We inspect solar farms, substations and rooftops for heat faults, and we want our own octocopter with a stabilised camera gimbal, because the ones we rent never suit our crews. We'd build about 40 a year. It has to carry the thermal camera we already own: 64 mm square body, 216 mm long, 66 mm lens hood, 640 g, 1/4-20 socket underneath. A small daylight camera goes beside it. Our other sensors clamp to two 12 mm rails 155 mm apart, so keep those, for up to 6 kg including any gimbal. Use our 22.2 V, 8 Ah packs (150 x 60 x 56 mm, 1.05 kg each).

With the propellers off it must fit a van bay 800 mm square and 750 mm high. Ready to fly with cameras and packs, keep it under 13 kg, with ten minutes of hover. The picture should stay level in a 30 degree bank, pan 150 degrees each way, and still look straight down while the craft pitches 25 degrees to brake. The gimbal should come off without tools. Crews land hard, so 1 m/s must do no damage. It works outdoors from -5 to 40 °C and must survive a shower on the way home. We fly near people: losing one motor must not bring it down with the cameras aboard, and we need a stop that doesn't depend on the autopilot, after which it falls no faster than 8 m/s.

Aim for 7,000 euros each in parts and labour, without the thermal camera. We have a decent workshop with lathes, mills, saws, welding and a few printers. Around us are sheet metal, laser and waterjet shops, extruders, foundries, moulders, composite suppliers, anodisers and board assemblers. Small lots are normal for all of them.

## Design

**What the brief asks of the structure**

The mass budget is 10.3 kg with cameras. My tally of an aluminium frame comes nearer 11.8 kg, so I size for 12 kg, and for 15.5 kg with 6 kg on the rails. Three cases govern:

- Pull-out at 2 g and 15.5 kg: 15.5 x 9.81 x 2 / 4 = 76 N at each arm.
- Landing at 1 m/s: a 25 x 23 mm carbon leg (about 80 GPa) gives roughly 260 N/mm vertically. At 15.5 kg, 7.75 J then bends the legs 5.5 mm at 1.4 kN each. The lighter craft stops harder, at about 21 g on the legs alone. Skids and rubber caps soften that a little, and I take 20 g for what hangs from it.
- Camera steadiness: no resonance at the rotors' turning speed, and no lash in the gimbal.

**Design decisions**

1. **Eight rotors in an 800 mm bay.** Eight 510 mm propellers in a flat ring need a motor radius of at least 255 / sin 22.5° = 666 mm, far too wide. Four coaxial pairs at 450 mm radius leave 126 mm between neighbouring discs. The lower rotors work in the upper ones' wake and lose some efficiency. The bare craft is 0.69 m square, so the arms need no folding joints.

2. **Rotor torque.** At 12 kg each rotor lifts 14.7 N. With 60% rotor efficiency that takes about 133 W, or 0.42 N·m at 50 rev/s, against 0.6 N·m rated. If one motor stops, its partner lifts 29 N at about 0.84 N·m, against 1.2 N·m peak. That is above its rating, so the maker must say how long it lasts.

3. **Arms tuned between two frequencies.** Hover turns the rotors at 50 to 63 rev/s, and two blades pass at twice that. A 30 x 38 mm octagonal aluminium tube with 2.2 mm sides and 1.2 mm top and floor should ring near 80 Hz. Strength is no issue: 76 N x 314 mm / 1,740 mm³ = 14 MPa, and 25 MPa at 20 g with 0.7 kg at the tip. Tripled at a hole, that is under half the 170 MPa yield. The bore also houses two speed controllers on a metal spreader, which slide out at the tip for service.

4. **Aluminium plates for the price.** Carbon plate would be lighter, but the 13 kg limit leaves room, and laser-cut 6061-T6 costs less. The hub is two 1.9 mm plates 36 mm apart. Milled root brackets stand between them, with lugs that straddle a tongue on each plate. Lightly loaded plates are 2 mm phenolic laminate.

5. **Legs that spring.** Carbon tubes splayed 15 degrees spring back where aluminium ones could stay bent. Each is pinched in a slit socket, so no hole weakens it where it bends most.

6. **Packs balance the gimbal.** About 2.3 kg of gimbal hangs 112 mm ahead of centre, and two packs lie 119 mm behind it: 258 against 250 kg·mm. A lattice tray clamps to the same 12 mm rails. Two packs supply 2 x 8 Ah x 25C = 400 A, against 332 A with every rotor at its peak. The 25C is assumed; the packs' label must confirm it.

7. **Roll axis above the camera.** A roll motor level with the camera would be balanced. But the camera sweeps 114 mm behind the tilt axis and its cable about 150 mm, and the tray's front bar is at 160 mm, which leaves no room for a motor and an arm behind it. So roll sits 211 mm above tilt, and the yoke hangs as a pendulum of about 2.1 N·m per g.

8. **Direct drive on all three axes.**
   - Roll: a 30 degree bank takes 2.1 x tan 30° = 1.2 N·m, against 1.5 rated and 2.7 peak. A geared motor would be smaller, but its lash would show where the load passes through zero.
   - Pan: about 0.01 kg·m² brought to 120°/s in 0.1 s takes 0.2 N·m, against 0.6.
   - Tilt: the cameras balance on the axis. The same start takes about 0.06 N·m, against 0.25. An idler bearing in a rubber sleeve shares the cradle's weight and follows the motor's axis.

   Pins and rubber buffers stop each axis at its end.

9. **A gimbal that cannot drop.** The posts carry the lower damper plate, and the gimbal hangs from the upper one, so the twelve silicone balls between them are pressed. About 2 kg gives 170 g a ball on average, of 600 g allowed. A 20 g landing makes that 3.4 kg, so the plates need a bump stop, which isn't in the model yet. Four thumb screws hold the mount. The rear pair slides into keyholes and carries the gimbal while the front pair goes in.

10. **Stop and descent.** A separate terminator with its own cell and receiver holds a run loop closed. Opening it sets a latch that silences the motor signals. The speed controllers brake the rotors, and a 2.1 m parachute fires 0.6 s after the latch reports. At 12 kg and a drag coefficient of 1.5 it falls at about 6 m/s. With 6 kg on the rails, a craft at the full 13 kg comes to 13 - 2.3 + 6 = 16.7 kg, 1.7 kg too much for a parachute rated for 15 kg, so this one is rated for 17 kg. At 16.7 kg the same canopy falls at about 7.2 m/s, or 7.5 m/s in the thinner air of 40 °C. The canister stands behind the electronics cover, 64 mm from the rear discs, with its mouth just above the upper blades.

**Leads and water**

- 8 AWG leads run from the packs to 180 A anti-spark plugs and the power board. 14 AWG pairs run inside the arms.
- The gimbal takes 9 A at peak. A slip ring with seven 1.5 A rings for each pole carries 10.5 A, so no cable twists in pan.
- The hub's sides are open. The board is therefore varnished, its plugs are greased, and foam seals close the slots above it.

**Making 40 a year**

- Laser: hub, damper, pan, payload and rear yoke plates and tray sides. The battery shelf and camera cradle are also bent, so they are 5052-H32.
- Milling: brackets, tip plugs, motor decks, leg mounts, skid tees, clamps, bulkhead and yoke blocks. One deck serves all eight motors, turned over for the lower ones.
- Sawn and drilled in jigs: arms, tray bars and cover blocks. The arm's unequal walls need their own extrusion.
- Nylon powder printing: cover, nose fairing and gimbal box, with no mould to pay for.
- Routed laminate: lid, accessory shelf, front yoke plate and box hatch.
- Bought: motors, propellers, controllers, carbon tubes, dampers, parachute, connectors and electronics.

**Assembly and service**

1. Fit standoffs, battery sockets and leg mounts to the lower plate.
2. Build each arm with its controllers and motors, and slide it over its tongue.
3. Hang the rails with tray and payload plate.
4. Fit the power board, plug in the arms, and close the hub with the upper plate.
5. Add avionics, cover, parachute, lid and legs.
6. Build the gimbal, hook it into the keyholes, fit the front thumb screws and plug it in.
7. Slide in the thermal camera and balance it along its slot.
8. Strap in the packs, test, unplug them, then fit the propellers.

Gimbal and payload fuses are reached through a window under the hub.

**Check against the brief**

- Van bay: met, 0.69 m square and 668 mm high, against 0.8 m and 750 mm.
- Under 13 kg: not shown. 10.3 kg is budgeted, but the tally of about 11.8 kg leaves under a tenth. Every piece and lead is to be weighed.
- 6 kg on the rails: to be tested. The parachute's 17 kg covers the craft, at 11.8 - 2.3 + 6 = 15.5 kg as tallied and 16.7 kg at most. The rails themselves are in doubt: at the gimbal's place, 2 g puts 38 MPa into each, but a 1 m/s landing puts in about 350 MPa. They need a thicker wall or hangers nearer the load before release.
- Camera, packs and rail spacing: met, at 64 x 64 x 216 mm with the daylight camera beside it, 150 x 60 x 56 mm, and 155 mm, as asked.
- Ten minutes: to be tested. At 10.3 kg, 16 Ah x 0.8 / 55 A gives 14 minutes. At 11.8 kg the current rises to about 67 A and leaves 11, before any shortfall from the coaxial pairs or cold packs. Ten minutes allow 77 A; above that, the frame must get lighter.
- Camera angles: met looking ahead, with pan ±170, roll ±40 and tilt from 30 degrees up to 30 degrees past straight down. There is nothing to spare when the camera looks sideways in a 30 degree bank, since that can take all of the upward tilt. For that view the cradle's stop slot must grow by a few degrees.
- Gimbal off without tools: met, with four thumb screws and a latched plug.
- Landing at 1 m/s: to be tested, once the dampers' bump stop and the change to the rails are in. I expect the leg mounts' screw holes to stretch from about 1.6 m/s, and a parachute landing will cost the gear.
- Motor loss, independent stop and 8 m/s descent: to be tested. Free fall passes 8 m/s after 0.8 s, just 0.2 s after the parachute fires. This stays open: it must fire sooner and open faster, or the buyer must accept a brief excess.
- Shower and -5 to 40 °C: to be tested. The motors are open, so their makers must vouch for them in rain.
- 7,000 euros: not costed. Quotes for 40 are still needed. Aluminium plate, repeated pieces and printed covers serve it.

design.py (build123d, millimetres) builds the pieces and their assembly, and ends with product, the parts list, where each made piece names the folder of its shop programs. Its other words: bodies: what moves as one, the first standing still; joins: how the copies of a body hold; joints: a tree, each at 0 in the pose drawn; stops: copies that meet at the end of a range; cables: drawn only; order: each copy with the way it comes from, and how far; show: about six seconds of the product at work; carries: the load of its use; yearly: how many are made in a year; spec: the ratings, loads, sizes and flows of such a product; drives: what moves each axis; tools: tool points with their payload; balances: it walks, flies, swims or balances; tolerances: datums, sizes and fits that matter, by piece. Part 1 of 4:

FILE: design.py
"""Survey drone: eight rotors in four coaxial pairs, with a thermal camera on a three-axis gimbal.

The nose points to -y and the craft's left is +x.
"""

import math
from collections import namedtuple

from build123d import *


THIN = 2  # laminate
SHEET, PLATE = 1.9, 3.04  # aluminium
M3_CLEAR, M4_CLEAR, M5_CLEAR = 3.4, 4.5, 5.5
TAP_DRILL, PITCH = {3: 2.5, 4: 3.3, 5: 4.2}, {3: 0.5, 4: 0.7, 5: 0.8}
M3_DEPTH, M3_SHORT = 7, 6  # of blind threads
DRILL_PAST, DRILL_PAST_SHORT = 2, 1  # of a tap drill beyond its thread; less where another hole is near
LEAD_IN = 0.5
STRETCH = 0.97  # bore of a rubber cap over its tube
BOND = 0.1  # play of a bonded or sliding seat

ARM_Z = 498
ARM_ANGLES = (225, 315, 45, 135)  # front right, front left, rear left, rear right
MOTOR_RADIUS = 450
ARM_FROM, ARM_TO = 136, 399
ARM_LENGTH = ARM_TO - ARM_FROM
ARM_W, ARM_H, ARM_CORNER = 30, 38, 6
# With thick side walls an arm rings at 80 Hz, between the rotors' turning (50 to 63 Hz) and their blades' passing in hover
ARM_SIDE, ARM_FLOOR, ARM_BORE_CORNER = 2.2, 1.2, 5
ARM_SCREW_END, ARM_SCREW_Z = 6, 9
SPIGOT_LENGTH, SPIGOT_PLAY = 24, 0.15
LIGHT_RADIUS, LIGHT_HOLE = 351, 8
LIGHT_L, LIGHT_W, LIGHT_T = 58, 10, 0.8
LENS_L, LENS_W, LENS_H, LENS_WALL = 62, 13, 3.5, 1
LED_PITCH, DOME_D, DOME_H = 50, 8, 2
ESC_L, ESC_H, ESC_T = 68, 24, 8.5
SPREADER_RADIUS, SPREADER_T, SPREADER_FOOT, SPREADER_SCREWS = 260, 2, (84, 9, 4.5), (-38, 38)
ESC_Z = SPREADER_FOOT[2] + 0.5 + ESC_H / 2  # above the arm's floor

# Root bracket
BRACKET_L, BRACKET_W, BRACKET_WEB, CHEEK, CHEEK_R = 46, ARM_W, 6, 7, 3
LUG_L, LUG_H = 16, 6
SPIGOT_WAY = (26, 13)  # passes an XT60 plug beside the other leads
BRACKET_SCREWS = [(x, side * (BRACKET_W - CHEEK) / 2) for x in (-41, -22) for side in (-1, 1)]

# Motor mount: a plug in the arm's tip, two decks and an end plate
COLLAR_L, COLLAR_PROUD = 7, 0.5
PRONG_L, TIP_BORE = 14, 12  # the bore takes six 14 AWG leads
DECK_GAP, DECK_T = 10, 8
DECK_TOP = DECK_GAP / 2 + DECK_T
DECK_BACK, DECK_NOSE = MOTOR_RADIUS - ARM_TO - COLLAR_L, 26
DECK_NECK, DECK_BELLY, END_W = 26, 48, 20
DECK_BOLT_X, DECK_BOLT_Y = -DECK_BACK + PRONG_L / 2, 9
LEAD_SLOT_X, LEAD_SLOT = -22, (16, 12, 3.5)
CBORE_D, CBORE_DEPTH, DECK_BORE = 6, 4, 11
END_SCREW_Y, END_NOTCH = 5.5, (3, 8, 2)  # a notch in each edge, between its screws
END_SCREWS = [(y, z * (DECK_GAP + DECK_T) / 2) for y in (-END_SCREW_Y, END_SCREW_Y) for z in (-1, 1)]

# Outrunners. Stator, magnets
Motor = namedtuple("Motor", "d h can base lid crown stator stack shaft bore bearing base_holes bell_holes vented")
ring_of = lambda circle, count, start=0: [tuple(Vector(circle / 2, 0).rotate(Axis.Z, start + 360 / count * k))[:2] for k in range(count)]
PROP_HOLES = ring_of(12, 2, 90)
ROTOR_MOTOR = Motor(46, 40, 1.3, 5, 6, 5, 40, 20, 6, 0, (15, 5), ring_of(25, 4, 45), PROP_HOLES, True)
PAN_MOTOR = Motor(60, 26, 1.8, 5, 5, 1, 52, 12, 12, 9, (21, 5), ring_of(40, 4, 45), ring_of(30, 4, 45), False)
# Yoke and cameras hang 2.1 N m a g under the roll axis; a long stack holds that without a gear, and so without lash
ROLL_MOTOR = Motor(60, 44, 1.8, 5, 5, 1, 52, 28, 15, 10, (24, 5), ring_of(40, 4, 45), ring_of(26, 4, 45), False)
TILT_MOTOR = Motor(46, 18, 1.3, 4, 4.5, 1, 40, 6, 6, 3.5, (13, 4), ring_of(19, 4), ring_of(20, 4, 45), False)
AIR_GAP, TEETH, TOOTH_GAP, MAGNETS = 0.4, 24, 0.7, 22  # narrow poles, whose flux the thin steel can carries
SHAFT_SHOULDER = (1.2, 0.9)  # width and height; it bears on the inner ring when the thrust pushes the bell toward the base

# Propellers, 510 x 157 pitch
PROP_HUB_D, PROP_HUB_H, PROP_PILOT, CAP_D = 24, 6, 4, 24
BLADE = [  # radius, chord, part of it ahead of the blade's axis, thickness, angle
    (9, 13, 6.5, 4.6, 0), (26, 21, 9, 5, 12), (46, 36, 12, 4.6, 21), (66, 50, 14.5, 4.3, 20), (86, 54, 16, 4, 16.5), (108, 52, 16, 3.6, 13),
    (130, 47, 15, 3.2, 11), (152, 42, 14, 2.9, 9.5), (174, 37, 12.5, 2.6, 8.2), (196, 32, 11, 2.3, 7.3), (216, 27.5, 9, 2, 6.6), (232, 23, 7, 1.7, 6.1),
    (245, 18, 4.5, 1.4, 5.8), (255, 11, 1, 1, 5.5)]
ROTORS = [  # name, direction of its blades, 1 for anticlockwise from above
    ("front right upper", 53, 1), ("front right lower", 174, -1), ("front left upper", 59, -1), ("front left lower", 17, 1),
    ("rear left upper", 165, 1), ("rear left lower", 150, -1), ("rear right upper", 7, -1), ("rear right lower", 2, 1)]

# Hub
HUB_GAP = 36
HUB_FLOOR, HUB_ROOF = ARM_Z - HUB_GAP / 2, ARM_Z + HUB_GAP / 2
HUB_UNDER, HUB_TOP = HUB_FLOOR - SHEET, HUB_ROOF + SHEET
HUB_NOSE, HUB_FRONT, HUB_WAIST = 94, (48, 88), (92, 48)
TAB_RADIUS, TAB_W = ARM_FROM - LUG_L, BRACKET_W + 4
TONGUE_L, TONGUE_W, UPPER_PLAY = 12, BRACKET_W - 2 * CHEEK - 0.2, 0.2
UPPER_WING, LOWER_WING, WING_W, WING_NOTCH = 138, 122, 64, 109
# The launcher holds 1.1 litres, for a canopy of 2.1 m. It opens above the upper blades, just under the way of the lid
CHUTE_Y, CHUTE_D, CHUTE_H, CHUTE_ABOVE, CHUTE_LUG_T = 136, 96, 165, 42.5, 4
CHUTE_WALL, CHUTE_CAP_T, CHUTE_CAP_DEPTH = 2, 2, 5
CHUTE_RING, CHUTE_NECK = CHUTE_D + 26, [(56, 92), (56, 120)]
CHUTE_POSTS = ring_of((CHUTE_D + CHUTE_RING) / 2, 4, 45)
NOSE_POSTS = [(-34, -68), (34, -68)]
WING_POSTS = [(x, y) for x in (-114, 114) for y in (-25, 25)]
REAR_POSTS = [(x, CHUTE_Y + y) for x, y in CHUTE_POSTS]
POST_D = 6
NOSE_W, NOSE_WALL, NOSE_BACK = 88, 2, 2
BOARD_FLATS, BOARD_DIAGONAL, BOARD_T, BOARD_LIFT = 116, 108, 2.5, 10
BOARD_HOLES = [(x, y) for x in (-50, 50) for y in (-13, 13)]
BOARD_UNDER = HUB_FLOOR + BOARD_LIFT
BOARD_TOP = BOARD_UNDER + BOARD_T
Connector = namedtuple("Connector", "w t hood body nose pin pitch")
QS10, XT60, MICRO_FIT = Connector(34, 16, 20, 22, 12, 8, 16), Connector(15.6, 8.2, 20.5, 9.5, 7.7, 3.5, 7.2), Connector(15.6, 8.2, 10, 9, 7, 1, 9)
ESC_SOCKET_RADIUS, ESC_SOCKET_Y, ARM_SOCKET_RADIUS, XT60_HOLE = 44, 9, 36, 2.7
ESC_PLUG_RADIUS = ESC_SOCKET_RADIUS + 7.6  # shoulder of an XT60PW socket
INLET_PLUS, INLET_MINUS, INLET_HOLE = (7, 20), (7, 37), 5
SIGNAL_SOCKET, CUTOFF_SOCKET, VIDEO_SOCKET = (42, 0), (29, 14), (8, -52)
GIMBAL_SOCKET, OUTLET_SOCKET, SERVICE_Y, SERVICE_WINDOW = (8, -39), (-11, -39), -29, (52, 48, 8)  # with their fuses under the board
PACK_SOCKETS, PACK_FLANGE, PACK_EARS = [(-27, 72), (27, 72)], 4.5, ring_of(44, 2)  # QS10 panel connectors
PACK_SOCKET_SCREWS = [(x + ear, y) for x, y in PACK_SOCKETS for ear, _ in PACK_EARS]
FRONT_WAY_X, FRONT_WAY_Y, SIDE_WAY_X, HUB_WAY_D = 10, -64, 70, 14  # cable ways through the lower plate
HUB_WAYS = [(-SIDE_WAY_X, 0), (SIDE_WAY_X, 0), (FRONT_WAY_X, FRONT_WAY_Y)]
TOP_WAY_X, TOP_WAY_L, TOP_WAY_W = 38, 64, 14
SEAL_LAP, SEAL_LEADS = 4, [(0, 3), (19, 2.5)]  # foam shuts these slots; place and diameter of each lead in it

# Cover, lid and mast
COVER_FLATS, COVER_H, COVER_WALL = 170, 43, 2.5
LID_Z = HUB_TOP + COVER_H
LID_TOP = LID_Z + THIN
LID_SCREWS = [(x, y) for x in (-76, 76) for y in (-16, 16)]
TAPPING_PILOT, BOSS_D, BOSS_H = 2.3, 8, 11
COVER_SCREWS = [(90, -28), (90, 28), (270, -28), (270, 28)] + [(a, 0) for a in ARM_ANGLES]  # wall, place along it
BAR, BLOCK_L, BLOCK_PITCH = 7.938, 14, 7  # square bar of the cover blocks and the tray
WINDOW_Y, WINDOW_W, WINDOW_H = -13, 40, 25
RADIO, CELL_WAY = (30, 38, 24), (12, 6)
WHIP_Y, WHIP_Z, WHIP_L, WHIP_RISE, WHIP_STUD = 26, 545, 78, 15, 12
MAST_Y, MAST_D, MAST_L = -58, 5, 130  # it rings at 80 Hz, between the rotors' turning and their blades' passing in hover
MAST_SLOT, SLOT_PLAY = MAST_D + 1, 0.3
SOCKET_D, SOCKET_H, SOCKET_BORE, SOCKET_DEPTH = 12, 30, MAST_D + BOND, 16
SOCKET_FOOT_D, SOCKET_FOOT_H, SOCKET_KEY = 22, 6, 8  # a second screw in its foot keeps the compass's heading
SOCKET_SCREWS = [(0, MAST_Y), (0, MAST_Y + SOCKET_KEY)]
MAST_FOOT = HUB_TOP + SOCKET_H - SOCKET_DEPTH
MAST_TOP = MAST_FOOT + MAST_L
GPS_D, GPS_H, GPS_WAY_D = 56, 9, 6
GPS_WAY = (45, -11, 30)  # wall of the cover, place along it and height
PULL_AT, PULL_TURN, PULL_WIRE = (-36, -64), -25, 1.6
PULL_LEG, PULL_SPAN, PULL_KNEE, PULL_FLARE, PULL_SIDE, PULL_R = 9, 13, 3, 45, 5, 7.5
PULL_FOOT = (30, 9, 5)
LID_TAB, LID_TAB_AT, LID_TAB_TURN = (10, 44, 2), (-55, 58), 12
CONTROLLER, FOAM_T = (50, 82, 16), 3
CELL, CELL_X = (30, 44, 12), 65
VIDEO, VIDEO_Y = (82, 18, 9), -82

# Landing gear
TRACK, SPLAY = 512, 15
LEG_D, SKID_D, TUBE_WALL = 25, 16, 1  # carbon tubes, which spring back from a firm landing
SKID_L, SKID_CAP_D, SKID_CAP_L, CAP_END, CAP_DIMPLE = 456, 25, 30, 6, 7
SKID_Z = SKID_CAP_D / 2
LEG_FROM, LEG_TO = 12.5, 472.5  # along the leg from the skid's axis
TEE_D, TEE_H, TEE_SHOULDER, SLEEVE_D, SLEEVE_L = 29, 38, 11, 19.5, 46
LEG_BORE, LEG_SEAT, SKID_BORE = LEG_D + 2 * BOND, LEG_D + BOND / 2, SKID_D + 2 * BOND
LEG_SOCKET, LEG_SOCKET_R, LEG_DEPTH, LEG_SHOULDER = 30, 6, 50, 6
# The socket is slit and pinches its leg, so that no hole weakens the tube where it bends most
LEG_EAR, LEG_EAR_TO, LEG_EAR_ROOT, LEG_SLIT, LEG_SLIT_TO, LEG_PINCH_X, LEG_PINCH_Z = 24.5, -9, 8, 3.4, -6, 19.5, (-38, -16)
HEAD_W, HEAD_FROM, HEAD_TO, HEAD_THREAD_DEPTH = 16, 82, 138, 11.5
HEAD_SCREWS_BELOW, HEAD_SCREWS_ABOVE = (88, 99), (91, 129)
EYE_X, EYE_THREAD, EYE_SHANK, EYE_COLLAR, EYE_RING, EYE_WIRE = 116, 5, 10, (12, 3), 24, 5  # eye bolts for the parachute's bridle
HEAD_WINDOW = 16
SIDE_BOX, SIDE_BOX_AT = (24, 34, 40), -40
TIE_W, TIE_T, TIES_AT = 3.6, 1.2, (-26, -47)

# Rails
RAIL_X, RAIL_D, RAIL_FRONT, RAIL_L = 77.5, 12, -146, 310  # standard 12 mm payload rails, 155 apart
RAIL_CAP_D, RAIL_CAP_L = 26, 26
CLAMP_T, CLAMP_W, CLAMP_FOOT, CLAMP_SCREW = 8, 26, 12, 9.5
EAR_W, EAR_L, SLIT, PINCH, RAIL_SEAT = 16, 17, 2.6, 13, RAIL_D + BOND / 2
HANGER_Y, HANGER_FOOT = 34, 32
RAIL_Z = HUB_UNDER - HANGER_FOOT

# Battery tray
TRAY_X = RAIL_X + CLAMP_FOOT
TRAY_FRONT, TRAY_REAR, TRAY_KNOT, TRAY_CORNER, STRUT = -18, 128, (52, 364), (38, 316), 13
SHELF_BARS, LEDGE_BARS = [(y, TRAY_CORNER[1]) for y in (68, TRAY_REAR)], [(76, 256), (TRAY_REAR, 256)]
TRAY_BARS = SHELF_BARS + LEDGE_BARS + [TRAY_KNOT]
SHELF_Z, LEDGE_Z = SHELF_BARS[0][1] + BAR / 2, LEDGE_BARS[0][1] + BAR / 2
PACK, PACK_PAD, PAD_X = (150, 60, 56), (24, 100, 1.5), 55  # the packs lie across the craft
SHELF_T, SHELF_BEND, SHELF_HALF, SHELF_SCREW_X = 1.52, 2, TRAY_X - 1, 79
SHELF_WALL, SHELF_LIP = TRAY_KNOT[1] + 7 - SHELF_Z, 11  # heights of its front and rear
PACK_STRIP, PACK_PLAY = (140, 6, 1.5), 0.2  # foam between the soft packs and the wall and lip
SHELF_FROM = TRAY_KNOT[0] + BAR / 2
SHELF_TO = SHELF_FROM + 2 * (SHELF_T + PACK_STRIP[2] + PACK_PLAY + PACK[1])
SHELF_Y = (SHELF_FROM + SHELF_TO) / 2
PACK_Y, PACK_Z = (SHELF_Y - PACK[1] / 2, SHELF_Y + PACK[1] / 2), SHELF_Z + SHELF_T + PACK_PAD[2]
STRAP_W, STRAP_T = 20, 1
OUTLET_AT, OUTLET_FLANGE, OUTLET_EARS = (-78, 102), (34, 12, 4), ring_of(25, 2)  # an XT60 panel socket, with its mouth down
OUTLET_SCREWS = [(OUTLET_AT[0], OUTLET_AT[1] + ear) for ear, _ in OUTLET_EARS]
OUTLET_DROP = XT60.body - THIN  # of its shoulder under the shelf

# Gimbal
PAN_Y = -112
PAYLOAD_Z = RAIL_Z - CLAMP_FOOT - PLATE
PAYLOAD_CLAMPS = (50, 0)  # behind the pan axis
HANG_FRONT, HANG_REAR, HANG_L, HANG_D = (36, -30), (32, 27), 30, 8  # unlike in width, so that the gimbal fits one way round
HANG_POSTS = [(side * x, y) for x, y in (HANG_FRONT, HANG_REAR) for side in (-1, 1)]
KEYHOLE_D, KEYHOLE_SLIDE = 15, 12  # the rear thumb screws stay in their posts, and the gimbal hangs by them
# The posts carry the lower damper plate and the gimbal hangs from the upper, so the balls are pressed and nothing can drop
DAMPER_GROUP, DAMPER_RING, DAMPER_ARM, DAMPER_SWAY = (55, 46), 25, 30, 3.5
DAMPER_D, DAMPER_GAP, DAMPER_NECK, DAMPER_CAP_D, DAMPER_CAP_H, DAMPER_BORE = 20, 11, 8, 15, 2.5, 4.4
DAMPER_H = DAMPER_GAP + 2 * (SHEET + DAMPER_CAP_H)
DAMPERS = [(i * (DAMPER_GROUP[0] + x), j * (DAMPER_GROUP[1] + y)) for i in (-1, 1) for j in (-1, 1) for x, y in ring_of(DAMPER_RING, 3, 40)]
LOWER_DAMPER_Z = PAYLOAD_Z - HANG_L - SHEET
UPPER_DAMPER_Z = LOWER_DAMPER_Z + SHEET + DAMPER_GAP
PAN_SPACER = 14
PAN_Z = UPPER_DAMPER_Z - PAN_SPACER - PAN_MOTOR.h - PLATE  # underside of the pan plate
PAN_STOP_RADIUS, PAN_STOP_L, PAN_LUG_L, PAN_BUFFER = 42, 30, 15, (8, 8)  # a post hangs behind the motor, and one stands before it
ROLL_BUFFER_X, ROLL_BUFFER = 38, (10, 15)  # the yoke's gable meets them
TILT_STOP_RADIUS, TILT_STOP_SLOT = 15, 5  # a pin in the idler block runs in a slot of the cradle
STOP_PIN_D, STOP_PIN_L, STOP_PIN_WALL, STOP_PIN_CHAMFER, STOP_PIN_SLOT = 4, 24, 0.8, 0.75, 0.48  # spring pin ISO 8752
PAN_RANGE, ROLL_RANGE, TILT_RANGE = [-170, 170], [-40, 40], [-30, 120]  # the camera still looks straight down when the craft pitches 30 degrees
# A slip ring floats in the upper damper plate's grommet, and a tube through the pan motor's shaft turns its rotor
SLIP_RING_D, SLIP_RING_L, SLIP_STUB_D, SLIP_STUB_L, SLIP_DRIVER_D, SLIP_DRIVER_L = 12, 26, 5, 6, 7, 33
SLIP_RING_Z = PAN_Z + SLIP_DRIVER_L + 1
PAN_DISC, PAN_WAY_Y, PAN_WAY_D, AXIS_WAY_D, ROLL_DROP = 104, 82, 10, 12, 32
ROLL_Z, TILT_Z = PAN_Z - ROLL_DROP, 126
BOX_W, BOX_FROM, BOX_TO, BOX_H, BOX_WALL = 68, 28, 132, 66, 2
BOX_BOSSES = [(x, BOX_TO - 5) for x in (-29, 29)]
BOX_SCREW_Z, BOX_PLUG_Y, BOX_WAYS, YOKE_PLUG = (-20, 21), 124, (-16, -33, -54), (24, 10, 12)
GIMBAL_BOARD, GIMBAL_BOARD_Y, GIMBAL_BOARD_THREADS = (50, 50, 12), 95, [(-18, 0), (18, 0)]
# The controller goes in, and is plugged, through a hatch in the box's left wall
HATCH_Z, HATCH_H, HATCH_FROM, HATCH_TO, HATCH_WAY, HATCH_BOSS_Y = -BOX_H / 2, 62, 59, 129, (52, 54, 2), 125
TILT_PLUG, TILT_PLUG_AT, TILT_PLUG_TURN = (16, 6, 8), (25, 329), -25
YOKE_GAP, YOKE_OUT, YOKE_IN, YOKE_TOP, YOKE_BAR, YOKE_FOOT, GABLE_H, GABLE_R = 25, 73, 54, 311, 20, 106, 27, 20
YOKE_BACK = YOKE_GAP / 2 + PLATE
BULKHEAD_Y, BULKHEAD_T, BULKHEAD_W, BULKHEAD_DROP = YOKE_BACK + ROLL_MOTOR.h, 8, 63.4, 29
BULKHEAD_SCREWS, BULKHEAD_BORE, BULKHEAD_WAY, BULKHEAD_WAY_Y = (-22, -8, 8, 22), 26, 8, -22
YOKE_SPACERS = [(x, 300) for x in (-17, 0, 17)] + [(side * x, z) for side in (-1, 1) for x, z in ((59, 298), (61, 262), (66, 228), (61, 194))]
YOKE_BLOCK_T, YOKE_BLOCK_FROM, YOKE_BLOCK_TO, YOKE_BLOCK_SCREWS = 12, YOKE_FOOT - TILT_Z, 42, (-10, 10, 34)  # heights from the tilt axis
YOKE_BLOCK_X = YOKE_IN + YOKE_BLOCK_T / 2
IDLER_BORE, IDLER_D, IDLER_W = 6, 13, 5  # bearing 686
IDLER_PLAY, IDLER_WAY, IDLER_LEAD_IN, TILT_WAY = 0.03, 11, 0.3, 8
IDLER_SEAT_D, IDLER_SEAT_DEPTH = 16, IDLER_W + 1  # the bearing lies in a rubber sleeve, and follows the tilt motor's axis
CRADLE_OUT, CRADLE_BEND = {1: YOKE_IN - TILT_MOTOR.h, -1: 43}, 2  # outside of the motor's cheek, and of the idler's
AXLE_GAP = YOKE_IN - CRADLE_OUT[-1]
AXLE_STEPS = [(10, AXLE_GAP - 1), (8, AXLE_GAP), (IDLER_BORE - IDLER_PLAY, AXLE_GAP + IDLER_W + 2)]  # diameter, and where it ends
CRADLE_FROM, CRADLE_TO, CRADLE_CHEEK, CRADLE_SLOT = -24, 34, 20, (3, 30, 6.6)  # slot for a 1/4-20 UNC camera screw
TAB_FROM, TAB_TO, TAB_TOP, TAB_OUT, TAB_SCREWS = -64, -38, 15, 53, [(46, -58), (46, -44)]
FINGER_LOW, FINGER_HIGH, SENSOR_FINGER = -11, 8, (-60, -26, -4)
# The camera balances about the tilt axis; set off toward the idler, it also evens out the tilt motor's weight in roll
CAMERA_W, CAMERA_X, CAMERA_DROP, CAMERA_FRONT, CAMERA_REAR = 64, -5, 0, -38, 110
CAMERA_UNDER, CAMERA_SOCKET = -CAMERA_DROP - CAMERA_W / 2, 5.5  # depth of an ISO 1222 socket
BARREL_D, BARREL_END, HOOD_D, HOOD_END, GLASS_D = 56, -84, 66, -106, 46
FOCUS_GROOVES, CAMERA_PORT, CAMERA_PANEL = (-56, -74), (-22, 22, 9), (76, -8, 48, 26)
LENS_RING_D, LENS_RING_FLATS, LENS_RING_W = HOOD_D - 8, 52, 2.5
DAY_CAMERA, DAY_SOCKET, SENSOR, SENSOR_SEAM = (24, 32, 26), 9, (15, 28, 30), (22, 0.8)

STANDING = (Align.CENTER, Align.CENTER, Align.MIN)
HANGING = (Align.CENTER, Align.CENTER, Align.MAX)
X, Y, Z = Vector(1, 0, 0), Vector(0, 1, 0), Vector(0, 0, 1)


def facing(point, way):
    """A place at the point, with its z along the way."""
    return Plane(origin=point, z_dir=way).location


def flat(place):
    return place.position.X, place.position.Y


def holes(points, d):
    """Round holes in the sketch that is being drawn."""
    with Locations(*points):
        Circle(d / 2, mode=Mode.SUBTRACT)


def drilled(places, d, depth):
    with Locations(*places):
        Cylinder(d / 2, depth, align=HANGING, mode=Mode.SUBTRACT)


def tapped(places, d, depth, past=DRILL_PAST):
    """Blind threads, with the tap drill running on below them."""
    drilled(places, d, depth)
    drilled(places, TAP_DRILL[d], depth + past)


def both_sides(points):
    """A closed outline from the points of its right half."""
    return points + [(-x, y) for x, y in reversed(points) if x]


def octagon(width, height, corner, inset):
    """Corners of a rectangle with cut corners, moved in by the inset."""
    w, h, cut = width / 2 - inset, height / 2 - inset, corner - inset * (2 - math.sqrt(2))
    return both_sides([(w - cut, -h), (w, cut - h), (w, h - cut), (w - cut, h)])


def arm_section(inset=0):
    return octagon(ARM_W, ARM_H, ARM_CORNER, inset)


def arm_bore(inset=0):
    return octagon(ARM_W - 2 * ARM_SIDE, ARM_H - 2 * ARM_FLOOR, ARM_BORE_CORNER, inset)


def on_leg(x, z):
    """A point of the hub as the left leg mount sees it: across the leg, and along it from its top end."""
    point = Vector(x - TRACK / 2, z - SKID_Z).rotate(Axis.Z, -SPLAY)
    return point.X, point.Y - LEG_TO


# Places that several pieces share
ARMS = [Pos(0, 0, ARM_Z) * Rot(0, 0, angle) for angle in ARM_ANGLES]
SIDES = [Rot(0, 0, 0), Rot(0, 0, 180)]
LEGS = [side * Pos(TRACK / 2, 0, SKID_Z) * Rot(0, -SPLAY, 0) for side in SIDES]
SEATS = [arm * Pos(MOTOR_RADIUS, 0) * Rot(flip, 0, 0) * Pos(0, 0, DECK_TOP) for arm in ARMS for flip in (0, 180)]
BRACKET_HOLES = [flat(arm * Pos(ARM_FROM + x, y)) for arm in ARMS for x, y in BRACKET_SCREWS]
HANGER_HOLES = [(side * RAIL_X + x, y) for side in (1, -1) for y in (-HANGER_Y, HANGER_Y) for x in (-CLAMP_SCREW, CLAMP_SCREW)]
PAYLOAD_HOLES = [(side * RAIL_X + x, y) for side in (1, -1) for y in PAYLOAD_CLAMPS for x in (-CLAMP_SCREW, CLAMP_SCREW)]
TRAY_HOLES = [(y, RAIL_Z + z) for y in (TRAY_FRONT, TRAY_REAR) for z in (-CLAMP_SCREW, CLAMP_SCREW)]
COVER_BLOCKS = [Rot(0, 0, wall) * Pos(COVER_FLATS / 2 - COVER_WALL - BOND - BAR / 2, along, HUB_TOP + BAR / 2) * Rot(0, 0,
    90 if along <= 0 else -90) * Pos(BLOCK_PITCH / 2, 0) for wall, along in COVER_SCREWS]
COVER_BLOCK_HOLES = [flat(block * Pos(BLOCK_PITCH / 2, 0)) for block in COVER_BLOCKS]
COVER_HOLES = [Rot(0, 0, wall) * facing((COVER_FLATS / 2, along, BAR / 2), X) for wall, along in COVER_SCREWS]
GPS_HOLE = Rot(0, 0, GPS_WAY[0]) * facing((COVER_FLATS / 2, *GPS_WAY[1:]), X)
ROLL_BUFFERS = [(side * ROLL_BUFFER_X, YOKE_BACK - PLATE / 2) for side in (-1, 1)]
YOKE_HOLES = YOKE_SPACERS + [(side * YOKE_BLOCK_X, TILT_Z + z) for side in (-1, 1) for z in YOKE_BLOCK_SCREWS]
BOX_HOLES = [facing((side * BOX_W / 2, BULKHEAD_Y + BULKHEAD_T / 2, z - ROLL_DROP), side * X) for side in (-1, 1) for z in BOX_SCREW_Z]
HATCH_HOLES, HATCH_BOSS = BOX_HOLES[2:], [facing((BOX_W / 2, HATCH_BOSS_Y, HATCH_Z), X)]
GIMBAL_BOARD_HOLES = [facing((-BOX_W / 2, GIMBAL_BOARD_Y + y, -BOX_H / 2), -X) for y, _ in GIMBAL_BOARD_THREADS]


def spigot_screws(x):
    half = ARM_W / 2 - ARM_SIDE - SPIGOT_PLAY
    return [facing((x, side * half, z), side * Y) for side in (-1, 1) for z in (-ARM_SCREW_Z, ARM_SCREW_Z)]


def head_screws(places, z, way):
    """Screws of the leg mount's head, in the mount's own frame."""
    return [facing((u, 0, s), way.rotate(Axis.Y, SPLAY)) for u, s in (on_leg(x, z) for x in places)]


def bracket_screws(side):
    return [facing((x, y, side * HUB_GAP / 2), side * Z) for x, y in BRACKET_SCREWS]


def foot_screws(foot):
    return [facing((x, foot, 0), Y) for x in (-CLAMP_SCREW, CLAMP_SCREW)]


# Holes in the frames of their own pieces
ARM_HOLES = [facing((x, side * ARM_W / 2, z), side * Y) for x in (ARM_SCREW_END, ARM_LENGTH - ARM_SCREW_END) for side in (-1, 1) for z in (-ARM_SCREW_Z, ARM_SCREW_Z)]
LIGHT_WAY = [facing((LIGHT_RADIUS - ARM_FROM, 0, -ARM_H / 2), -Z)]
ARM_FLOOR_HOLES = [facing((SPREADER_RADIUS + x - ARM_FROM, 0, -ARM_H / 2), -Z) for x in SPREADER_SCREWS]
SPREADER_THREADS = [facing((x, 0, 0), -Z) for x in SPREADER_SCREWS]
PRONG_HOLES = [Pos(COLLAR_L + PRONG_L / 2, y, DECK_GAP / 2) for y in (-DECK_BOLT_Y, DECK_BOLT_Y)]
DECK_MOTOR_HOLES = [facing((x, y, -DECK_T), -Z) for x, y in ROTOR_MOTOR.base_holes]
DECK_BOLT_HOLE, DECK_BOLT_THREAD = [[Pos(DECK_BOLT_X, side * DECK_BOLT_Y)] for side in (1, -1)]
DECK_END_THREADS = [facing((DECK_NOSE, y, -DECK_T / 2), X) for y in (-END_SCREW_Y, END_SCREW_Y)]
BLOCK_THREADS = [facing((BLOCK_PITCH / 2, 0, -BAR / 2), -Z), facing((-BLOCK_PITCH / 2, -BAR / 2, 0), -Y)]
SOCKET_KEY_THREAD = [facing((0, SOCKET_KEY, 0), -Z)]
HEAD_THREADS = head_screws(HEAD_SCREWS_BELOW, HUB_FLOOR, -Z) + head_screws(HEAD_SCREWS_ABOVE, HUB_ROOF, Z)
EYE_SEAT = head_screws([EYE_X], HUB_ROOF, Z)
LEG_PINCH_HOLES, LEG_PINCH_THREADS = [[facing((LEG_PINCH_X, side * HEAD_W / 2, z), side * Y) for z in LEG_PINCH_Z] for side in (1, -1)]
PINCH_HOLE, PINCH_THREAD = [[facing((side * EAR_W / 2, -PINCH, 0), side * X)] for side in (1, -1)]
BAR_ENDS = [facing((side * TRAY_X, 0, 0), side * X) for side in (-1, 1)]
BAR_TOP = [Pos(x, 0, BAR / 2) for x in (-SHELF_SCREW_X, SHELF_SCREW_X)]
BULKHEAD_THREADS = [facing((x, ROLL_DROP, -BULKHEAD_T / 2), Y) for x in BULKHEAD_SCREWS] + [facing((side * BULKHEAD_W / 2, y, -BULKHEAD_T / 2), side * X)
    for side in (-1, 1) for y in BOX_SCREW_Z]
YOKE_BLOCK_THREADS = [facing((side * YOKE_GAP / 2, y, -YOKE_BLOCK_T / 2), side * X) for side in (-1, 1) for y in YOKE_BLOCK_SCREWS]
STOP_PIN_HOLE = [Pos(0, -TILT_STOP_RADIUS)]
DAY_THREADS = [(x - TAB_OUT + DAY_CAMERA[0] / 2, -DAY_CAMERA[1] / 2, TAB_TO - y) for x, y in TAB_SCREWS]
ORIGIN_BELOW = [facing((0, 0, 0), -Z)]


# ---- Arms and motor mounts


def make_arm():
    with BuildPart() as arm:
        with BuildSketch(Plane.YZ):
            Polygon(*arm_section(), align=None)
            Polygon(*arm_bore(), align=None, mode=Mode.SUBTRACT)
        extrude(amount=ARM_LENGTH)
        drilled(ARM_HOLES + ARM_FLOOR_HOLES, M3_CLEAR, ARM_SIDE)
        drilled(LIGHT_WAY, LIGHT_HOLE, ARM_FLOOR)
    return arm.part


def make_root_bracket():
    """Two cheeks between the hub plates, whose lugs straddle the plates' tongues, and a spigot for the arm."""
    with BuildPart() as bracket:
        with BuildSketch() as plan:
            Rectangle(BRACKET_L, BRACKET_W, align=(Align.MAX, Align.CENTER))
            with Locations((-BRACKET_WEB - BRACKET_L, 0)):
                RectangleRounded(2 * BRACKET_L, BRACKET_W - 2 * CHEEK, 5, mode=Mode.SUBTRACT)
            fillet(plan.vertices().group_by(Axis.X)[0], CHEEK_R)
        extrude(amount=HUB_GAP / 2, both=True)
        with BuildSketch():
            with Locations((-LUG_L / 2, 0)), GridLocations(0, BRACKET_W - CHEEK, 1, 2):
                RectangleRounded(LUG_L, CHEEK, CHEEK_R)
        extrude(amount=HUB_GAP / 2 + LUG_H, both=True)
        with BuildSketch(Plane.YZ):
            Polygon(*arm_bore(SPIGOT_PLAY), align=None)
        extrude(amount=SPIGOT_LENGTH)
        chamfer(bracket.faces().sort_by(Axis.X)[-1].edges(), LEAD_IN)
        with BuildSketch(Plane.YZ.offset(SPIGOT_LENGTH)):
            SlotOverall(*SPIGOT_WAY, rotation=90)
        extrude(amount=-SPIGOT_LENGTH - 2 * BRACKET_WEB, mode=Mode.SUBTRACT)
        tapped(bracket_screws(1) + bracket_screws(-1), 3, M3_DEPTH)
        drilled(spigot_screws(ARM_SCREW_END), 3, ARM_W / 2)
    return bracket.part


def make_tip_plug():
    """Closes the arm's tip; the decks are bolted to its prongs, and the phase leads pass between them."""
    with BuildPart() as plug:
        with BuildSketch(Plane.YZ):
            Polygon(*arm_bore(SPIGOT_PLAY), align=None)
        extrude(amount=-SPIGOT_LENGTH)
        chamfer(plug.faces().sort_by(Axis.X)[0].edges(), LEAD_IN)
        with BuildSketch(Plane.YZ):
            SlotOverall(*SPIGOT_WAY, rotation=90)
        extrude(amount=-SPIGOT_LENGTH, mode=Mode.SUBTRACT)
        with BuildSketch(Plane.YZ):
            Polygon(*arm_section(-COLLAR_PROUD), align=None)
        extrude(amount=COLLAR_L)
        with BuildSketch(Plane.YZ.offset(COLLAR_L)):
            Rectangle(DECK_NECK, DECK_GAP)
            Rectangle(TIP_BORE + 0.2, DECK_GAP, mode=Mode.SUBTRACT)
        extrude(amount=PRONG_L)
        drilled([facing((COLLAR_L, 0, 0), X)], TIP_BORE, COLLAR_L)
        drilled(PRONG_HOLES, M3_CLEAR, DECK_GAP)
        drilled(spigot_screws(-ARM_SCREW_END), 3, ARM_W / 2)
    return plug.part


def make_motor_deck():
    """The motor stands on z = 0. The lower deck is the same piece turned over, so each bolt finds the other's thread."""
    with BuildPart() as deck:
        with BuildSketch() as plan:
            edge = [(-DECK_BACK, DECK_NECK / 2), (-DECK_NOSE, DECK_NECK / 2), (0, DECK_BELLY / 2), (DECK_NOSE, END_W / 2)]
            Polygon(*[(x, -y) for x, y in edge], *reversed(edge), align=None)
            fillet(plan.vertices().filter_by_position(Axis.X, -DECK_NOSE - 1, 1), 22)
            with Locations((LEAD_SLOT_X, 0)):
                RectangleRounded(*LEAD_SLOT, mode=Mode.SUBTRACT)
            holes([(0, 0)], DECK_BORE)
        extrude(amount=-DECK_T)
        drilled(DECK_MOTOR_HOLES + DECK_BOLT_HOLE, M3_CLEAR, DECK_T)
        drilled(DECK_MOTOR_HOLES + DECK_BOLT_HOLE, CBORE_D, CBORE_DEPTH)
        drilled(DECK_BOLT_THREAD, 3, DECK_T)
        tapped(DECK_END_THREADS, 3, M3_SHORT)
    return deck.part


def make_end_plate():
    with BuildPart() as plate:
        with BuildSketch():
            depth, height, radius = END_NOTCH
            RectangleRounded(END_W, 2 * DECK_TOP, radius)
            with GridLocations(END_W, 0, 2, 1):
                RectangleRounded(2 * depth, height, radius, mode=Mode.SUBTRACT)
            holes(END_SCREWS, M3_CLEAR)
        extrude(amount=PLATE)
    return plate.part


def make_propeller_cap():
    with BuildPart() as cap:
        with BuildSketch():
            Circle(CAP_D / 2)
            holes([(0, 0)], PROP_PILOT + 0.3)
            holes(PROP_HOLES, M3_CLEAR)
        extrude(amount=SHEET)
    return cap.part


def make_heat_spreader():
    """Carries a speed controller on each face of its web. It slides in from the arm's tip, and is screwed to the arm's floor"""
    with BuildPart() as spreader:
        Box(*SPREADER_FOOT, align=STANDING)
        chamfer(spreader.edges().filter_by(Axis.Z), 2 * LEAD_IN)
        Box(ESC_L, SPREADER_T, ESC_Z + ESC_H / 2, align=STANDING)
        drilled(SPREADER_THREADS, 3, SPREADER_FOOT[2])
    return spreader.part


def make_light_board():
    with BuildPart() as board:
        with BuildSketch():
            RectangleRounded(LIGHT_L, LIGHT_W, 1)
        extrude(amount=LIGHT_T)
    return board.part


def make_light_lens():
    with BuildPart() as lens:
        with BuildSketch():
            RectangleRounded(LENS_L, LENS_W, 2.4)
        extrude(amount=LENS_H)
        fillet(lens.faces().sort_by(Axis.Z)[-1].edges(), LENS_WALL)
        with Locations((0, 0, LENS_H)), GridLocations(LED_PITCH, 0, 2, 1):
            Cone(DOME_D / 2, DOME_D / 2 - 1, DOME_H, align=STANDING)
        fillet(lens.edges().group_by(Axis.Z)[-1], DOME_H)
        with BuildSketch():
            RectangleRounded(LENS_L - 2 * LENS_WALL, LENS_W - 2 * LENS_WALL, 1.4)
        extrude(amount=LENS_H - LENS_WALL, mode=Mode.SUBTRACT)
    return lens.part


# ---- Hub


def hub_outline(wing, play=0):
    """What both hub plates share: a wing for each leg, the ring round the parachute, and for each arm a tongue with two shoulders to butt on."""
    shoulder, tongue = TAB_RADIUS - play, TONGUE_W / 2 - play
    half = [(shoulder, TAB_W / 2), (shoulder, tongue), (shoulder + TONGUE_L, tongue)]
    tab = [tuple(Vector(corner).rotate(Axis.Z, 45))[:2] for corner in [(x, -y) for x, y in half] + half[::-1]]
    quarter = [(wing, WING_W / 2), HUB_WAIST, *tab]
    with BuildSketch() as outline:
        Polygon(*both_sides([(0, -HUB_NOSE), *[(x, -y) for x, y in reversed(quarter + [HUB_FRONT])], *quarter, *CHUTE_NECK]), align=None)
        with Locations((0, CHUTE_Y)):
            Circle(CHUTE_RING / 2)
        fillet(outline.vertices().filter_by(lambda corner: corner.Y < CHUTE_Y), CHEEK_R)
        holes([(0, CHUTE_Y)], CHUTE_D + 0.6)
        holes(BRACKET_HOLES + NOSE_POSTS + WING_POSTS + REAR_POSTS, M3_CLEAR)
    return outline.sketch


def make_lower_hub_plate():
    outline = hub_outline(LOWER_WING)
    with BuildPart() as plate:
        with BuildSketch():
            add(outline)
            with GridLocations(2 * (WING_NOTCH + 20), 0, 2, 1):
                RectangleRounded(40, LEG_SOCKET + 3, 2, mode=Mode.SUBTRACT)
            with Locations(*PACK_SOCKETS):
                RectangleRounded(QS10.w + 0.8, QS10.t + 0.8, 1, mode=Mode.SUBTRACT)
            with Locations((0, SERVICE_Y)):
                RectangleRounded(*SERVICE_WINDOW, mode=Mode.SUBTRACT)
            holes(HUB_WAYS, HUB_WAY_D)
            holes(HANGER_HOLES + BOARD_HOLES + PACK_SOCKET_SCREWS, M3_CLEAR)
            holes([(side * x, 0) for x in HEAD_SCREWS_BELOW for side in (-1, 1)], M5_CLEAR)
        extrude(amount=SHEET)
    return plate.part


def make_upper_hub_plate():
    outline = hub_outline(UPPER_WING, UPPER_PLAY)
    with BuildPart() as plate:
        with BuildSketch():
            add(outline)
            with GridLocations(2 * TOP_WAY_X, 0, 2, 1):
                SlotOverall(TOP_WAY_L, TOP_WAY_W, rotation=90, mode=Mode.SUBTRACT)
            holes(COVER_BLOCK_HOLES + SOCKET_SCREWS, M3_CLEAR)
            holes([(side * x, 0) for x in (*HEAD_SCREWS_ABOVE, EYE_X) for side in (-1, 1)], M5_CLEAR)
        extrude(amount=SHEET)
    return plate.part


def make_nose_fairing():
    """Closes the gap between the plates at the front; it is threaded on the two front standoffs."""
    post_y = NOSE_POSTS[0][1]
    front = [(0, NOSE_BACK - HUB_NOSE), (NOSE_W / 2, NOSE_BACK - HUB_FRONT[1])]
    with BuildPart() as nose:
        with BuildSketch():
            Polygon(*both_sides(front + [(x, y + NOSE_WALL) for x, y in reversed(front)]), align=None)
            with Locations(*NOSE_POSTS):
                Rectangle(NOSE_WALL, post_y - front[1][1], align=(Align.CENTER, Align.MAX))
                Circle(POST_D / 2 + NOSE_WALL)
            holes(NOSE_POSTS, POST_D + 0.5)
        extrude(amount=HUB_GAP - 0.3)
    return nose.part


def make_cover():
    with BuildPart() as cover:
        with BuildSketch():
            RegularPolygon(COVER_FLATS / 2, 8, major_radius=False, rotation=22.5)
            RegularPolygon(COVER_FLATS / 2 - COVER_WALL, 8, major_radius=False, rotation=22.5, mode=Mode.SUBTRACT)
        extrude(amount=COVER_H)
        with BuildSketch(Plane.XY.offset(COVER_H)):
            for x, y in LID_SCREWS:
                SlotCenterPoint((x + math.copysign(2, x), y), (x, y), BOSS_D)
        extrude(amount=-BOSS_H)
        with Locations((0, -COVER_FLATS / 2, COVER_H + THIN)):  # fills the lid's slot, flush with its top
            Box(MAST_SLOT - 2 * SLOT_PLAY, COVER_FLATS / 2 + MAST_Y - MAST_SLOT / 2, 3 * THIN, align=(Align.CENTER, Align.MIN, Align.MAX))
        with Locations((-COVER_FLATS / 2, WINDOW_Y)):
            Box(4 * COVER_WALL, WINDOW_W, WINDOW_H, align=STANDING, mode=Mode.SUBTRACT)
        drilled([Pos(x, y, COVER_H) for x, y in LID_SCREWS], TAPPING_PILOT, BOSS_H)
        drilled(COVER_HOLES, M3_CLEAR, COVER_WALL)
        drilled([GPS_HOLE], GPS_WAY_D, COVER_WALL)
        drilled([facing((-COVER_FLATS / 2, WHIP_Y, WHIP_Z - HUB_TOP), -X), facing((COVER_FLATS / 2, *CELL_WAY), X)], 6.5, COVER_WALL)
    return cover.part


def make_cover_block():
    """Screwed to the upper plate from below, it takes one screw through the cover's wall"""
    with BuildPart() as block:
        Box(BLOCK_L, BAR, BAR)
        drilled(BLOCK_THREADS, 3, BAR)
    return block.part


def make_lid():
    """Its slot is open to the front, so that it is drawn off to the rear while the mast stays"""
    with BuildPart() as lid:
        with BuildSketch():
            RegularPolygon(COVER_FLATS / 2, 8, major_radius=False, rotation=22.5)
            holes(LID_SCREWS, M3_CLEAR)
            SlotCenterPoint((0, -COVER_FLATS / 2), (0, MAST_Y), MAST_SLOT, mode=Mode.SUBTRACT)
        extrude(amount=THIN)
    return lid.part


def make_pull_foot():
    with BuildPart() as foot:
        with BuildSketch():
            RectangleRounded(*PULL_FOOT[:2], 2)
        extrude(amount=PULL_FOOT[2])
        fillet(foot.faces().sort_by(Axis.Z)[-1].edges(), 1)
        drilled([Pos(x, 0, PULL_FOOT[2]) for x in (-PULL_SPAN / 2, PULL_SPAN / 2)], PULL_WIRE + 0.2, PULL_FOOT[2])
    return foot.part


def pull_crown():
    """Length of the straight at the top of the wire pull."""
    flare = math.radians(PULL_FLARE)
    return PULL_SPAN + 2 * (PULL_KNEE * (1 - math.cos(flare)) + PULL_SIDE * math.sin(flare) - PULL_R * math.cos(flare))


def make_lid_pull():
    with BuildPart() as pull:
        with BuildLine(Plane.XZ) as path:
            edge = Line((PULL_SPAN / 2, 0), (PULL_SPAN / 2, PULL_LEG))
            for radius, turn, straight in ((PULL_KNEE, -PULL_FLARE, PULL_SIDE), (PULL_R, 90 + PULL_FLARE, pull_crown()), (PULL_R, 90 + PULL_FLARE, PULL_SIDE),
                (PULL_KNEE, -PULL_FLARE, PULL_LEG)):
                edge = JernArc(edge @ 1, edge % 1, radius, turn)
                edge = Line(edge @ 1, edge @ 1 + (edge % 1) * straight)
        with BuildSketch():
            with Locations((PULL_SPAN / 2, 0)):
                Circle(PULL_WIRE / 2)
        sweep(path=path.wire())
    return pull.part


def make_mast_socket():
    with BuildPart() as socket:
        Cylinder(SOCKET_FOOT_D / 2, SOCKET_FOOT_H, align=STANDING)
        Cylinder(SOCKET_D / 2, SOCKET_H, align=STANDING)
        chamfer([socket.edges().sort_by(Axis.Z)[end] for end in (0, -1)], LEAD_IN)
        drilled([Pos(0, 0, SOCKET_H)], SOCKET_BORE, SOCKET_DEPTH)
        tapped(ORIGIN_BELOW, 3, M3_DEPTH)
        drilled(SOCKET_KEY_THREAD, 3, SOCKET_FOOT_H)
    return socket.part


def foam_pad(length, width):
    with BuildPart() as pad:
        with BuildSketch():
            RectangleRounded(length, width, 2)
        extrude(amount=FOAM_T)
    return pad.part


def make_controller_pad():
    return foam_pad(CONTROLLER[0] - 4, CONTROLLER[1] - 4)


def make_cell_pad():
    """Keeps the terminator's pouch cell off the metal plate"""
    return foam_pad(*CELL[:2])


def make_cable_seal():
    """Closed-cell foam that keeps drips off the power board. Each lead is laid in through a knife cut"""
    pad = foam_pad(TOP_WAY_W + 2 * SEAL_LAP, TOP_WAY_L + 2 * SEAL_LAP)
    with BuildPart() as seal:
        add(pad)
        for y, d in SEAL_LEADS:
            drilled([Pos(0, y, FOAM_T)], d, FOAM_T)
    return seal.part


def board_outline(inset=0):
    """Corners of an octagon whose diagonal sides face the arms."""
    flat, diagonal = BOARD_FLATS / 2 - inset, BOARD_DIAGONAL / 2 - inset
    side = diagonal * math.sqrt(2) - flat
    return both_sides([(side, -flat), (flat, -side), (flat, side), (side, flat)])


def make_power_board():
    """Joins both packs to the eight speed controllers, fuses gimbal and outlet, latches the stop, and gives 5 V and 12 V; it is varnished"""
    with BuildPart() as board:
        with BuildSketch():
            Polygon(*board_outline(), align=None)
            holes(BOARD_HOLES, 3.2)
            for x, y in (INLET_PLUS, INLET_MINUS):
                SlotCenterPoint((0, y), (x, y), INLET_HOLE, mode=Mode.SUBTRACT)
            holes([flat(arm * Pos(ESC_SOCKET_RADIUS, side * ESC_SOCKET_Y + pole * XT60.pitch / 2)) for arm in ARMS for side in (-1, 1) for pole in (-1, 1)], XT60_HOLE)
        extrude(amount=BOARD_T)
    return board.part

# ---- Landing gear


def make_leg_mount():
    """The leg's top end is the origin. The head stands between the hub plates, and the socket leans out below it."""
    half = LEG_SOCKET / 2
    inner, outer = on_leg(HEAD_FROM, HUB_FLOOR), on_leg(HEAD_TO, HUB_ROOF)
    throat = (-half, inner[1] - (-half - inner[0]) * math.tan(math.radians(SPLAY)))
    with BuildPart() as mount:
        with BuildSketch(Plane.XZ) as side:
            ear = [(LEG_EAR, -LEG_DEPTH), (LEG_EAR, LEG_EAR_TO), (half, LEG_EAR_ROOT)]
            Polygon((-half, -LEG_DEPTH), *ear, (half, outer[1] - 8), outer, on_leg(HEAD_FROM, HUB_ROOF), inner, throat, align=None)
            fillet([side.vertices().sort_by_distance((*corner, 0))[0] for corner in (throat, *ear[1:])], 3.5)
            holes([on_leg(EYE_X, ARM_Z)], HEAD_WINDOW)
        extrude(amount=HEAD_W / 2, both=True)
        with BuildSketch(Plane.XY.offset(LEG_SHOULDER)):
            RectangleRounded(LEG_SOCKET, LEG_SOCKET, LEG_SOCKET_R)
        extrude(amount=-LEG_SHOULDER - LEG_DEPTH)
        with Locations(facing((0, 0, -LEG_DEPTH), -Z)):
            CounterSinkHole(LEG_SEAT / 2, LEG_SEAT / 2 + LEAD_IN, LEG_DEPTH, 90)
        with BuildSketch(Plane.YZ):
            SlotCenterPoint((0, -LEG_DEPTH), (0, LEG_SLIT_TO - LEG_SLIT / 2), LEG_SLIT)
        extrude(amount=LEG_EAR, mode=Mode.SUBTRACT)
        drilled(LEG_PINCH_HOLES, M4_CLEAR, HEAD_W / 2)
        drilled(LEG_PINCH_THREADS, 4, HEAD_W / 2)
        tapped(HEAD_THREADS, 5, HEAD_THREAD_DEPTH)
        drilled(EYE_SEAT, EYE_THREAD, HUB_GAP / 2)
    return mount.part


def make_skid_tee():
    """The skid runs along y through the origin; leg and skid are bonded in."""
    with BuildPart() as tee:
        with BuildSketch(Plane.XZ):
            Circle(SLEEVE_D / 2)
        extrude(amount=SLEEVE_L / 2, both=True)
        with BuildSketch(Plane.XZ):
            flank = Vector(SLEEVE_D / 2, 0).rotate(Axis.Z, -20)
            Polygon(*both_sides([(flank.X, flank.Y), (TEE_D / 2, TEE_SHOULDER - 2), (TEE_D / 2, TEE_SHOULDER)]), align=None)
        extrude(amount=TEE_D / 2, both=True)
        with Locations((0, 0, TEE_SHOULDER)):
            Cylinder(TEE_D / 2, TEE_H - TEE_SHOULDER, align=STANDING)
        with Locations((0, 0, TEE_H)):
            CounterSinkHole(LEG_BORE / 2, LEG_BORE / 2 + LEAD_IN, TEE_H - LEG_FROM, 90)
        with Locations(*[facing((0, side * SLEEVE_L / 2, 0), side * Y) for side in (-1, 1)]):
            CounterSinkHole(SKID_BORE / 2, SKID_BORE / 2 + LEAD_IN, SLEEVE_L / 2, 90)
    return tee.part


# ---- Rails and battery tray


def slit_clamp(foot):
    """Grips a rail on the z axis when its ears are drawn together. Its tapped foot lies at y = foot."""
    with BuildPart() as clamp:
        with BuildSketch() as plan:
            Polygon(*both_sides([(EAR_W / 2, -EAR_L), (EAR_W / 2, -EAR_W / 2), (CLAMP_W / 2, -2), (CLAMP_W / 2, foot)]), align=None)
            fillet(plan.vertices().filter_by_position(Axis.Y, -EAR_W / 2 - 1, 0), 3.5)
            Circle(RAIL_SEAT / 2, mode=Mode.SUBTRACT)
            Rectangle(SLIT, EAR_L, align=(Align.CENTER, Align.MAX), mode=Mode.SUBTRACT)
            if foot > 2 * CLAMP_FOOT:
                with Locations((0, foot / 2 + 2)):
                    SlotOverall(foot - 14, 11, rotation=90, mode=Mode.SUBTRACT)
        extrude(amount=CLAMP_T / 2, both=True)
        tapped(foot_screws(foot), 3, M3_DEPTH)
        drilled(PINCH_HOLE, M3_CLEAR, EAR_W / 2)
        drilled(PINCH_THREAD, 3, EAR_W / 2)
    return clamp.part


def make_rail_hanger():
    return slit_clamp(HANGER_FOOT)


def make_rail_clamp():
    return slit_clamp(CLAMP_FOOT)


def struts(pairs, width):
    """Round-ended bars between pairs of points, in the sketch that is being drawn."""
    for a, b in pairs:
        SlotCenterPoint((Vector(a) + Vector(b)) / 2, b, width)


def round_corners(sketch, radius):
    """Gives every sharp corner of the sketch the cutter's radius."""
    def sharp(corner):
        ways = [edge.tangent_at(0 if (edge @ 0 - corner.center()).length < 1e-4 else 1) for edge in sketch.edges() if any(corner.is_same(end) for end in edge.vertices())]
        return len(ways) == 2 and ways[0].cross(ways[1]).length > 0.02
    fillet(sketch.vertices().filter_by(sharp), radius)


def make_tray_side():
    """A lattice that hangs from two rail clamps. Its x is the craft's y, and its y the height."""
    front, rear = (TRAY_FRONT, RAIL_Z - CLAMP_SCREW), (TRAY_REAR, RAIL_Z - CLAMP_SCREW)
    with BuildPart() as side:
        with BuildSketch() as plan:
            struts([TRAY_HOLES[:2], (TRAY_HOLES[3], LEDGE_BARS[1]), (front, TRAY_KNOT), (rear, TRAY_KNOT), (TRAY_KNOT, TRAY_CORNER),
                    ((TRAY_REAR, TRAY_KNOT[1]), TRAY_CORNER), (TRAY_CORNER, SHELF_BARS[1]), LEDGE_BARS], STRUT)
            round_corners(plan, 2)
            holes(TRAY_HOLES + TRAY_BARS, M3_CLEAR)
        extrude(amount=PLATE)
    return side.part


def make_tray_bar():
    with BuildPart() as bar:
        Box(2 * TRAY_X, BAR, BAR)
        tapped(BAR_ENDS, 3, M3_SHORT, DRILL_PAST_SHORT)
        drilled(BAR_TOP, 3, BAR)
    return bar.part


def shelf_holes(bars):
    return [(x, y) for y, _ in bars for x in (-SHELF_SCREW_X, SHELF_SCREW_X)]


def shelf_floor_openings():
    with BuildSketch() as openings:
        with Locations(*[(side * (PACK[0] + STRAP_T) / 2, y) for side in (-1, 1) for y in PACK_Y]):
            SlotOverall(STRAP_W + 6, 4, rotation=90)
        with Locations((0, 98)):
            RectangleRounded(78, 46, 6)
        with Locations((0, 152)):
            RectangleRounded(78, 34, 6)
        with Locations(*shelf_holes(SHELF_BARS)):
            Circle(M3_CLEAR / 2)
    return openings.sketch


def shelf_wall_openings():
    """Across the craft, and above the shelf's underside."""
    with BuildSketch() as openings:
        with Locations((0, SHELF_WALL / 2)), GridLocations(52, 0, 3, 1):
            RectangleRounded(40, 26, 8)
        with Locations((0, TRAY_KNOT[1] - SHELF_Z)), GridLocations(2 * SHELF_SCREW_X, 0, 2, 1):
            Circle(M3_CLEAR / 2)
    return openings.sketch


def make_battery_shelf():
    """The packs lie between its rear lip and its front wall, which also braces the tray across the craft."""
    length, depth = SHELF_TO - SHELF_FROM, 2 * SHELF_WALL
    floor, wall = shelf_floor_openings(), shelf_wall_openings()
    with BuildPart() as shelf:
        with BuildSketch(Plane.YZ):
            with Locations((SHELF_Y, depth / 2)):
                RectangleRounded(length, depth, SHELF_BEND + SHELF_T)
                RectangleRounded(length - 2 * SHELF_T, depth - 2 * SHELF_T, SHELF_BEND, mode=Mode.SUBTRACT)
            with Locations((SHELF_FROM, SHELF_WALL), (SHELF_Y, SHELF_LIP)):
                Rectangle(length, depth, align=(Align.MIN, Align.MIN), mode=Mode.SUBTRACT)
        extrude(amount=SHELF_HALF, both=True)
        extrude(floor, amount=SHELF_T, dir=Z, mode=Mode.SUBTRACT)
        with BuildSketch(Plane.XZ.offset(-SHELF_FROM)):
            add(wall)
        extrude(amount=-SHELF_T, mode=Mode.SUBTRACT)
    return shelf.part


def make_accessory_shelf():
    middle = (LEDGE_BARS[0][0] + LEDGE_BARS[1][0]) / 2
    with BuildPart() as shelf:
        with BuildSketch():
            with Locations((0, middle)):
                RectangleRounded(2 * SHELF_HALF, 2 * (TRAY_REAR - middle) + STRUT, 5)
                with GridLocations(48, 0, 3, 1):
                    RectangleRounded(34, 26, 6, mode=Mode.SUBTRACT)
            with Locations(OUTLET_AT):
                RectangleRounded(XT60.t + 2, XT60.w + 2, 2, mode=Mode.SUBTRACT)
            holes(shelf_holes(LEDGE_BARS) + OUTLET_SCREWS, M3_CLEAR)
        extrude(amount=THIN)
    return shelf.part
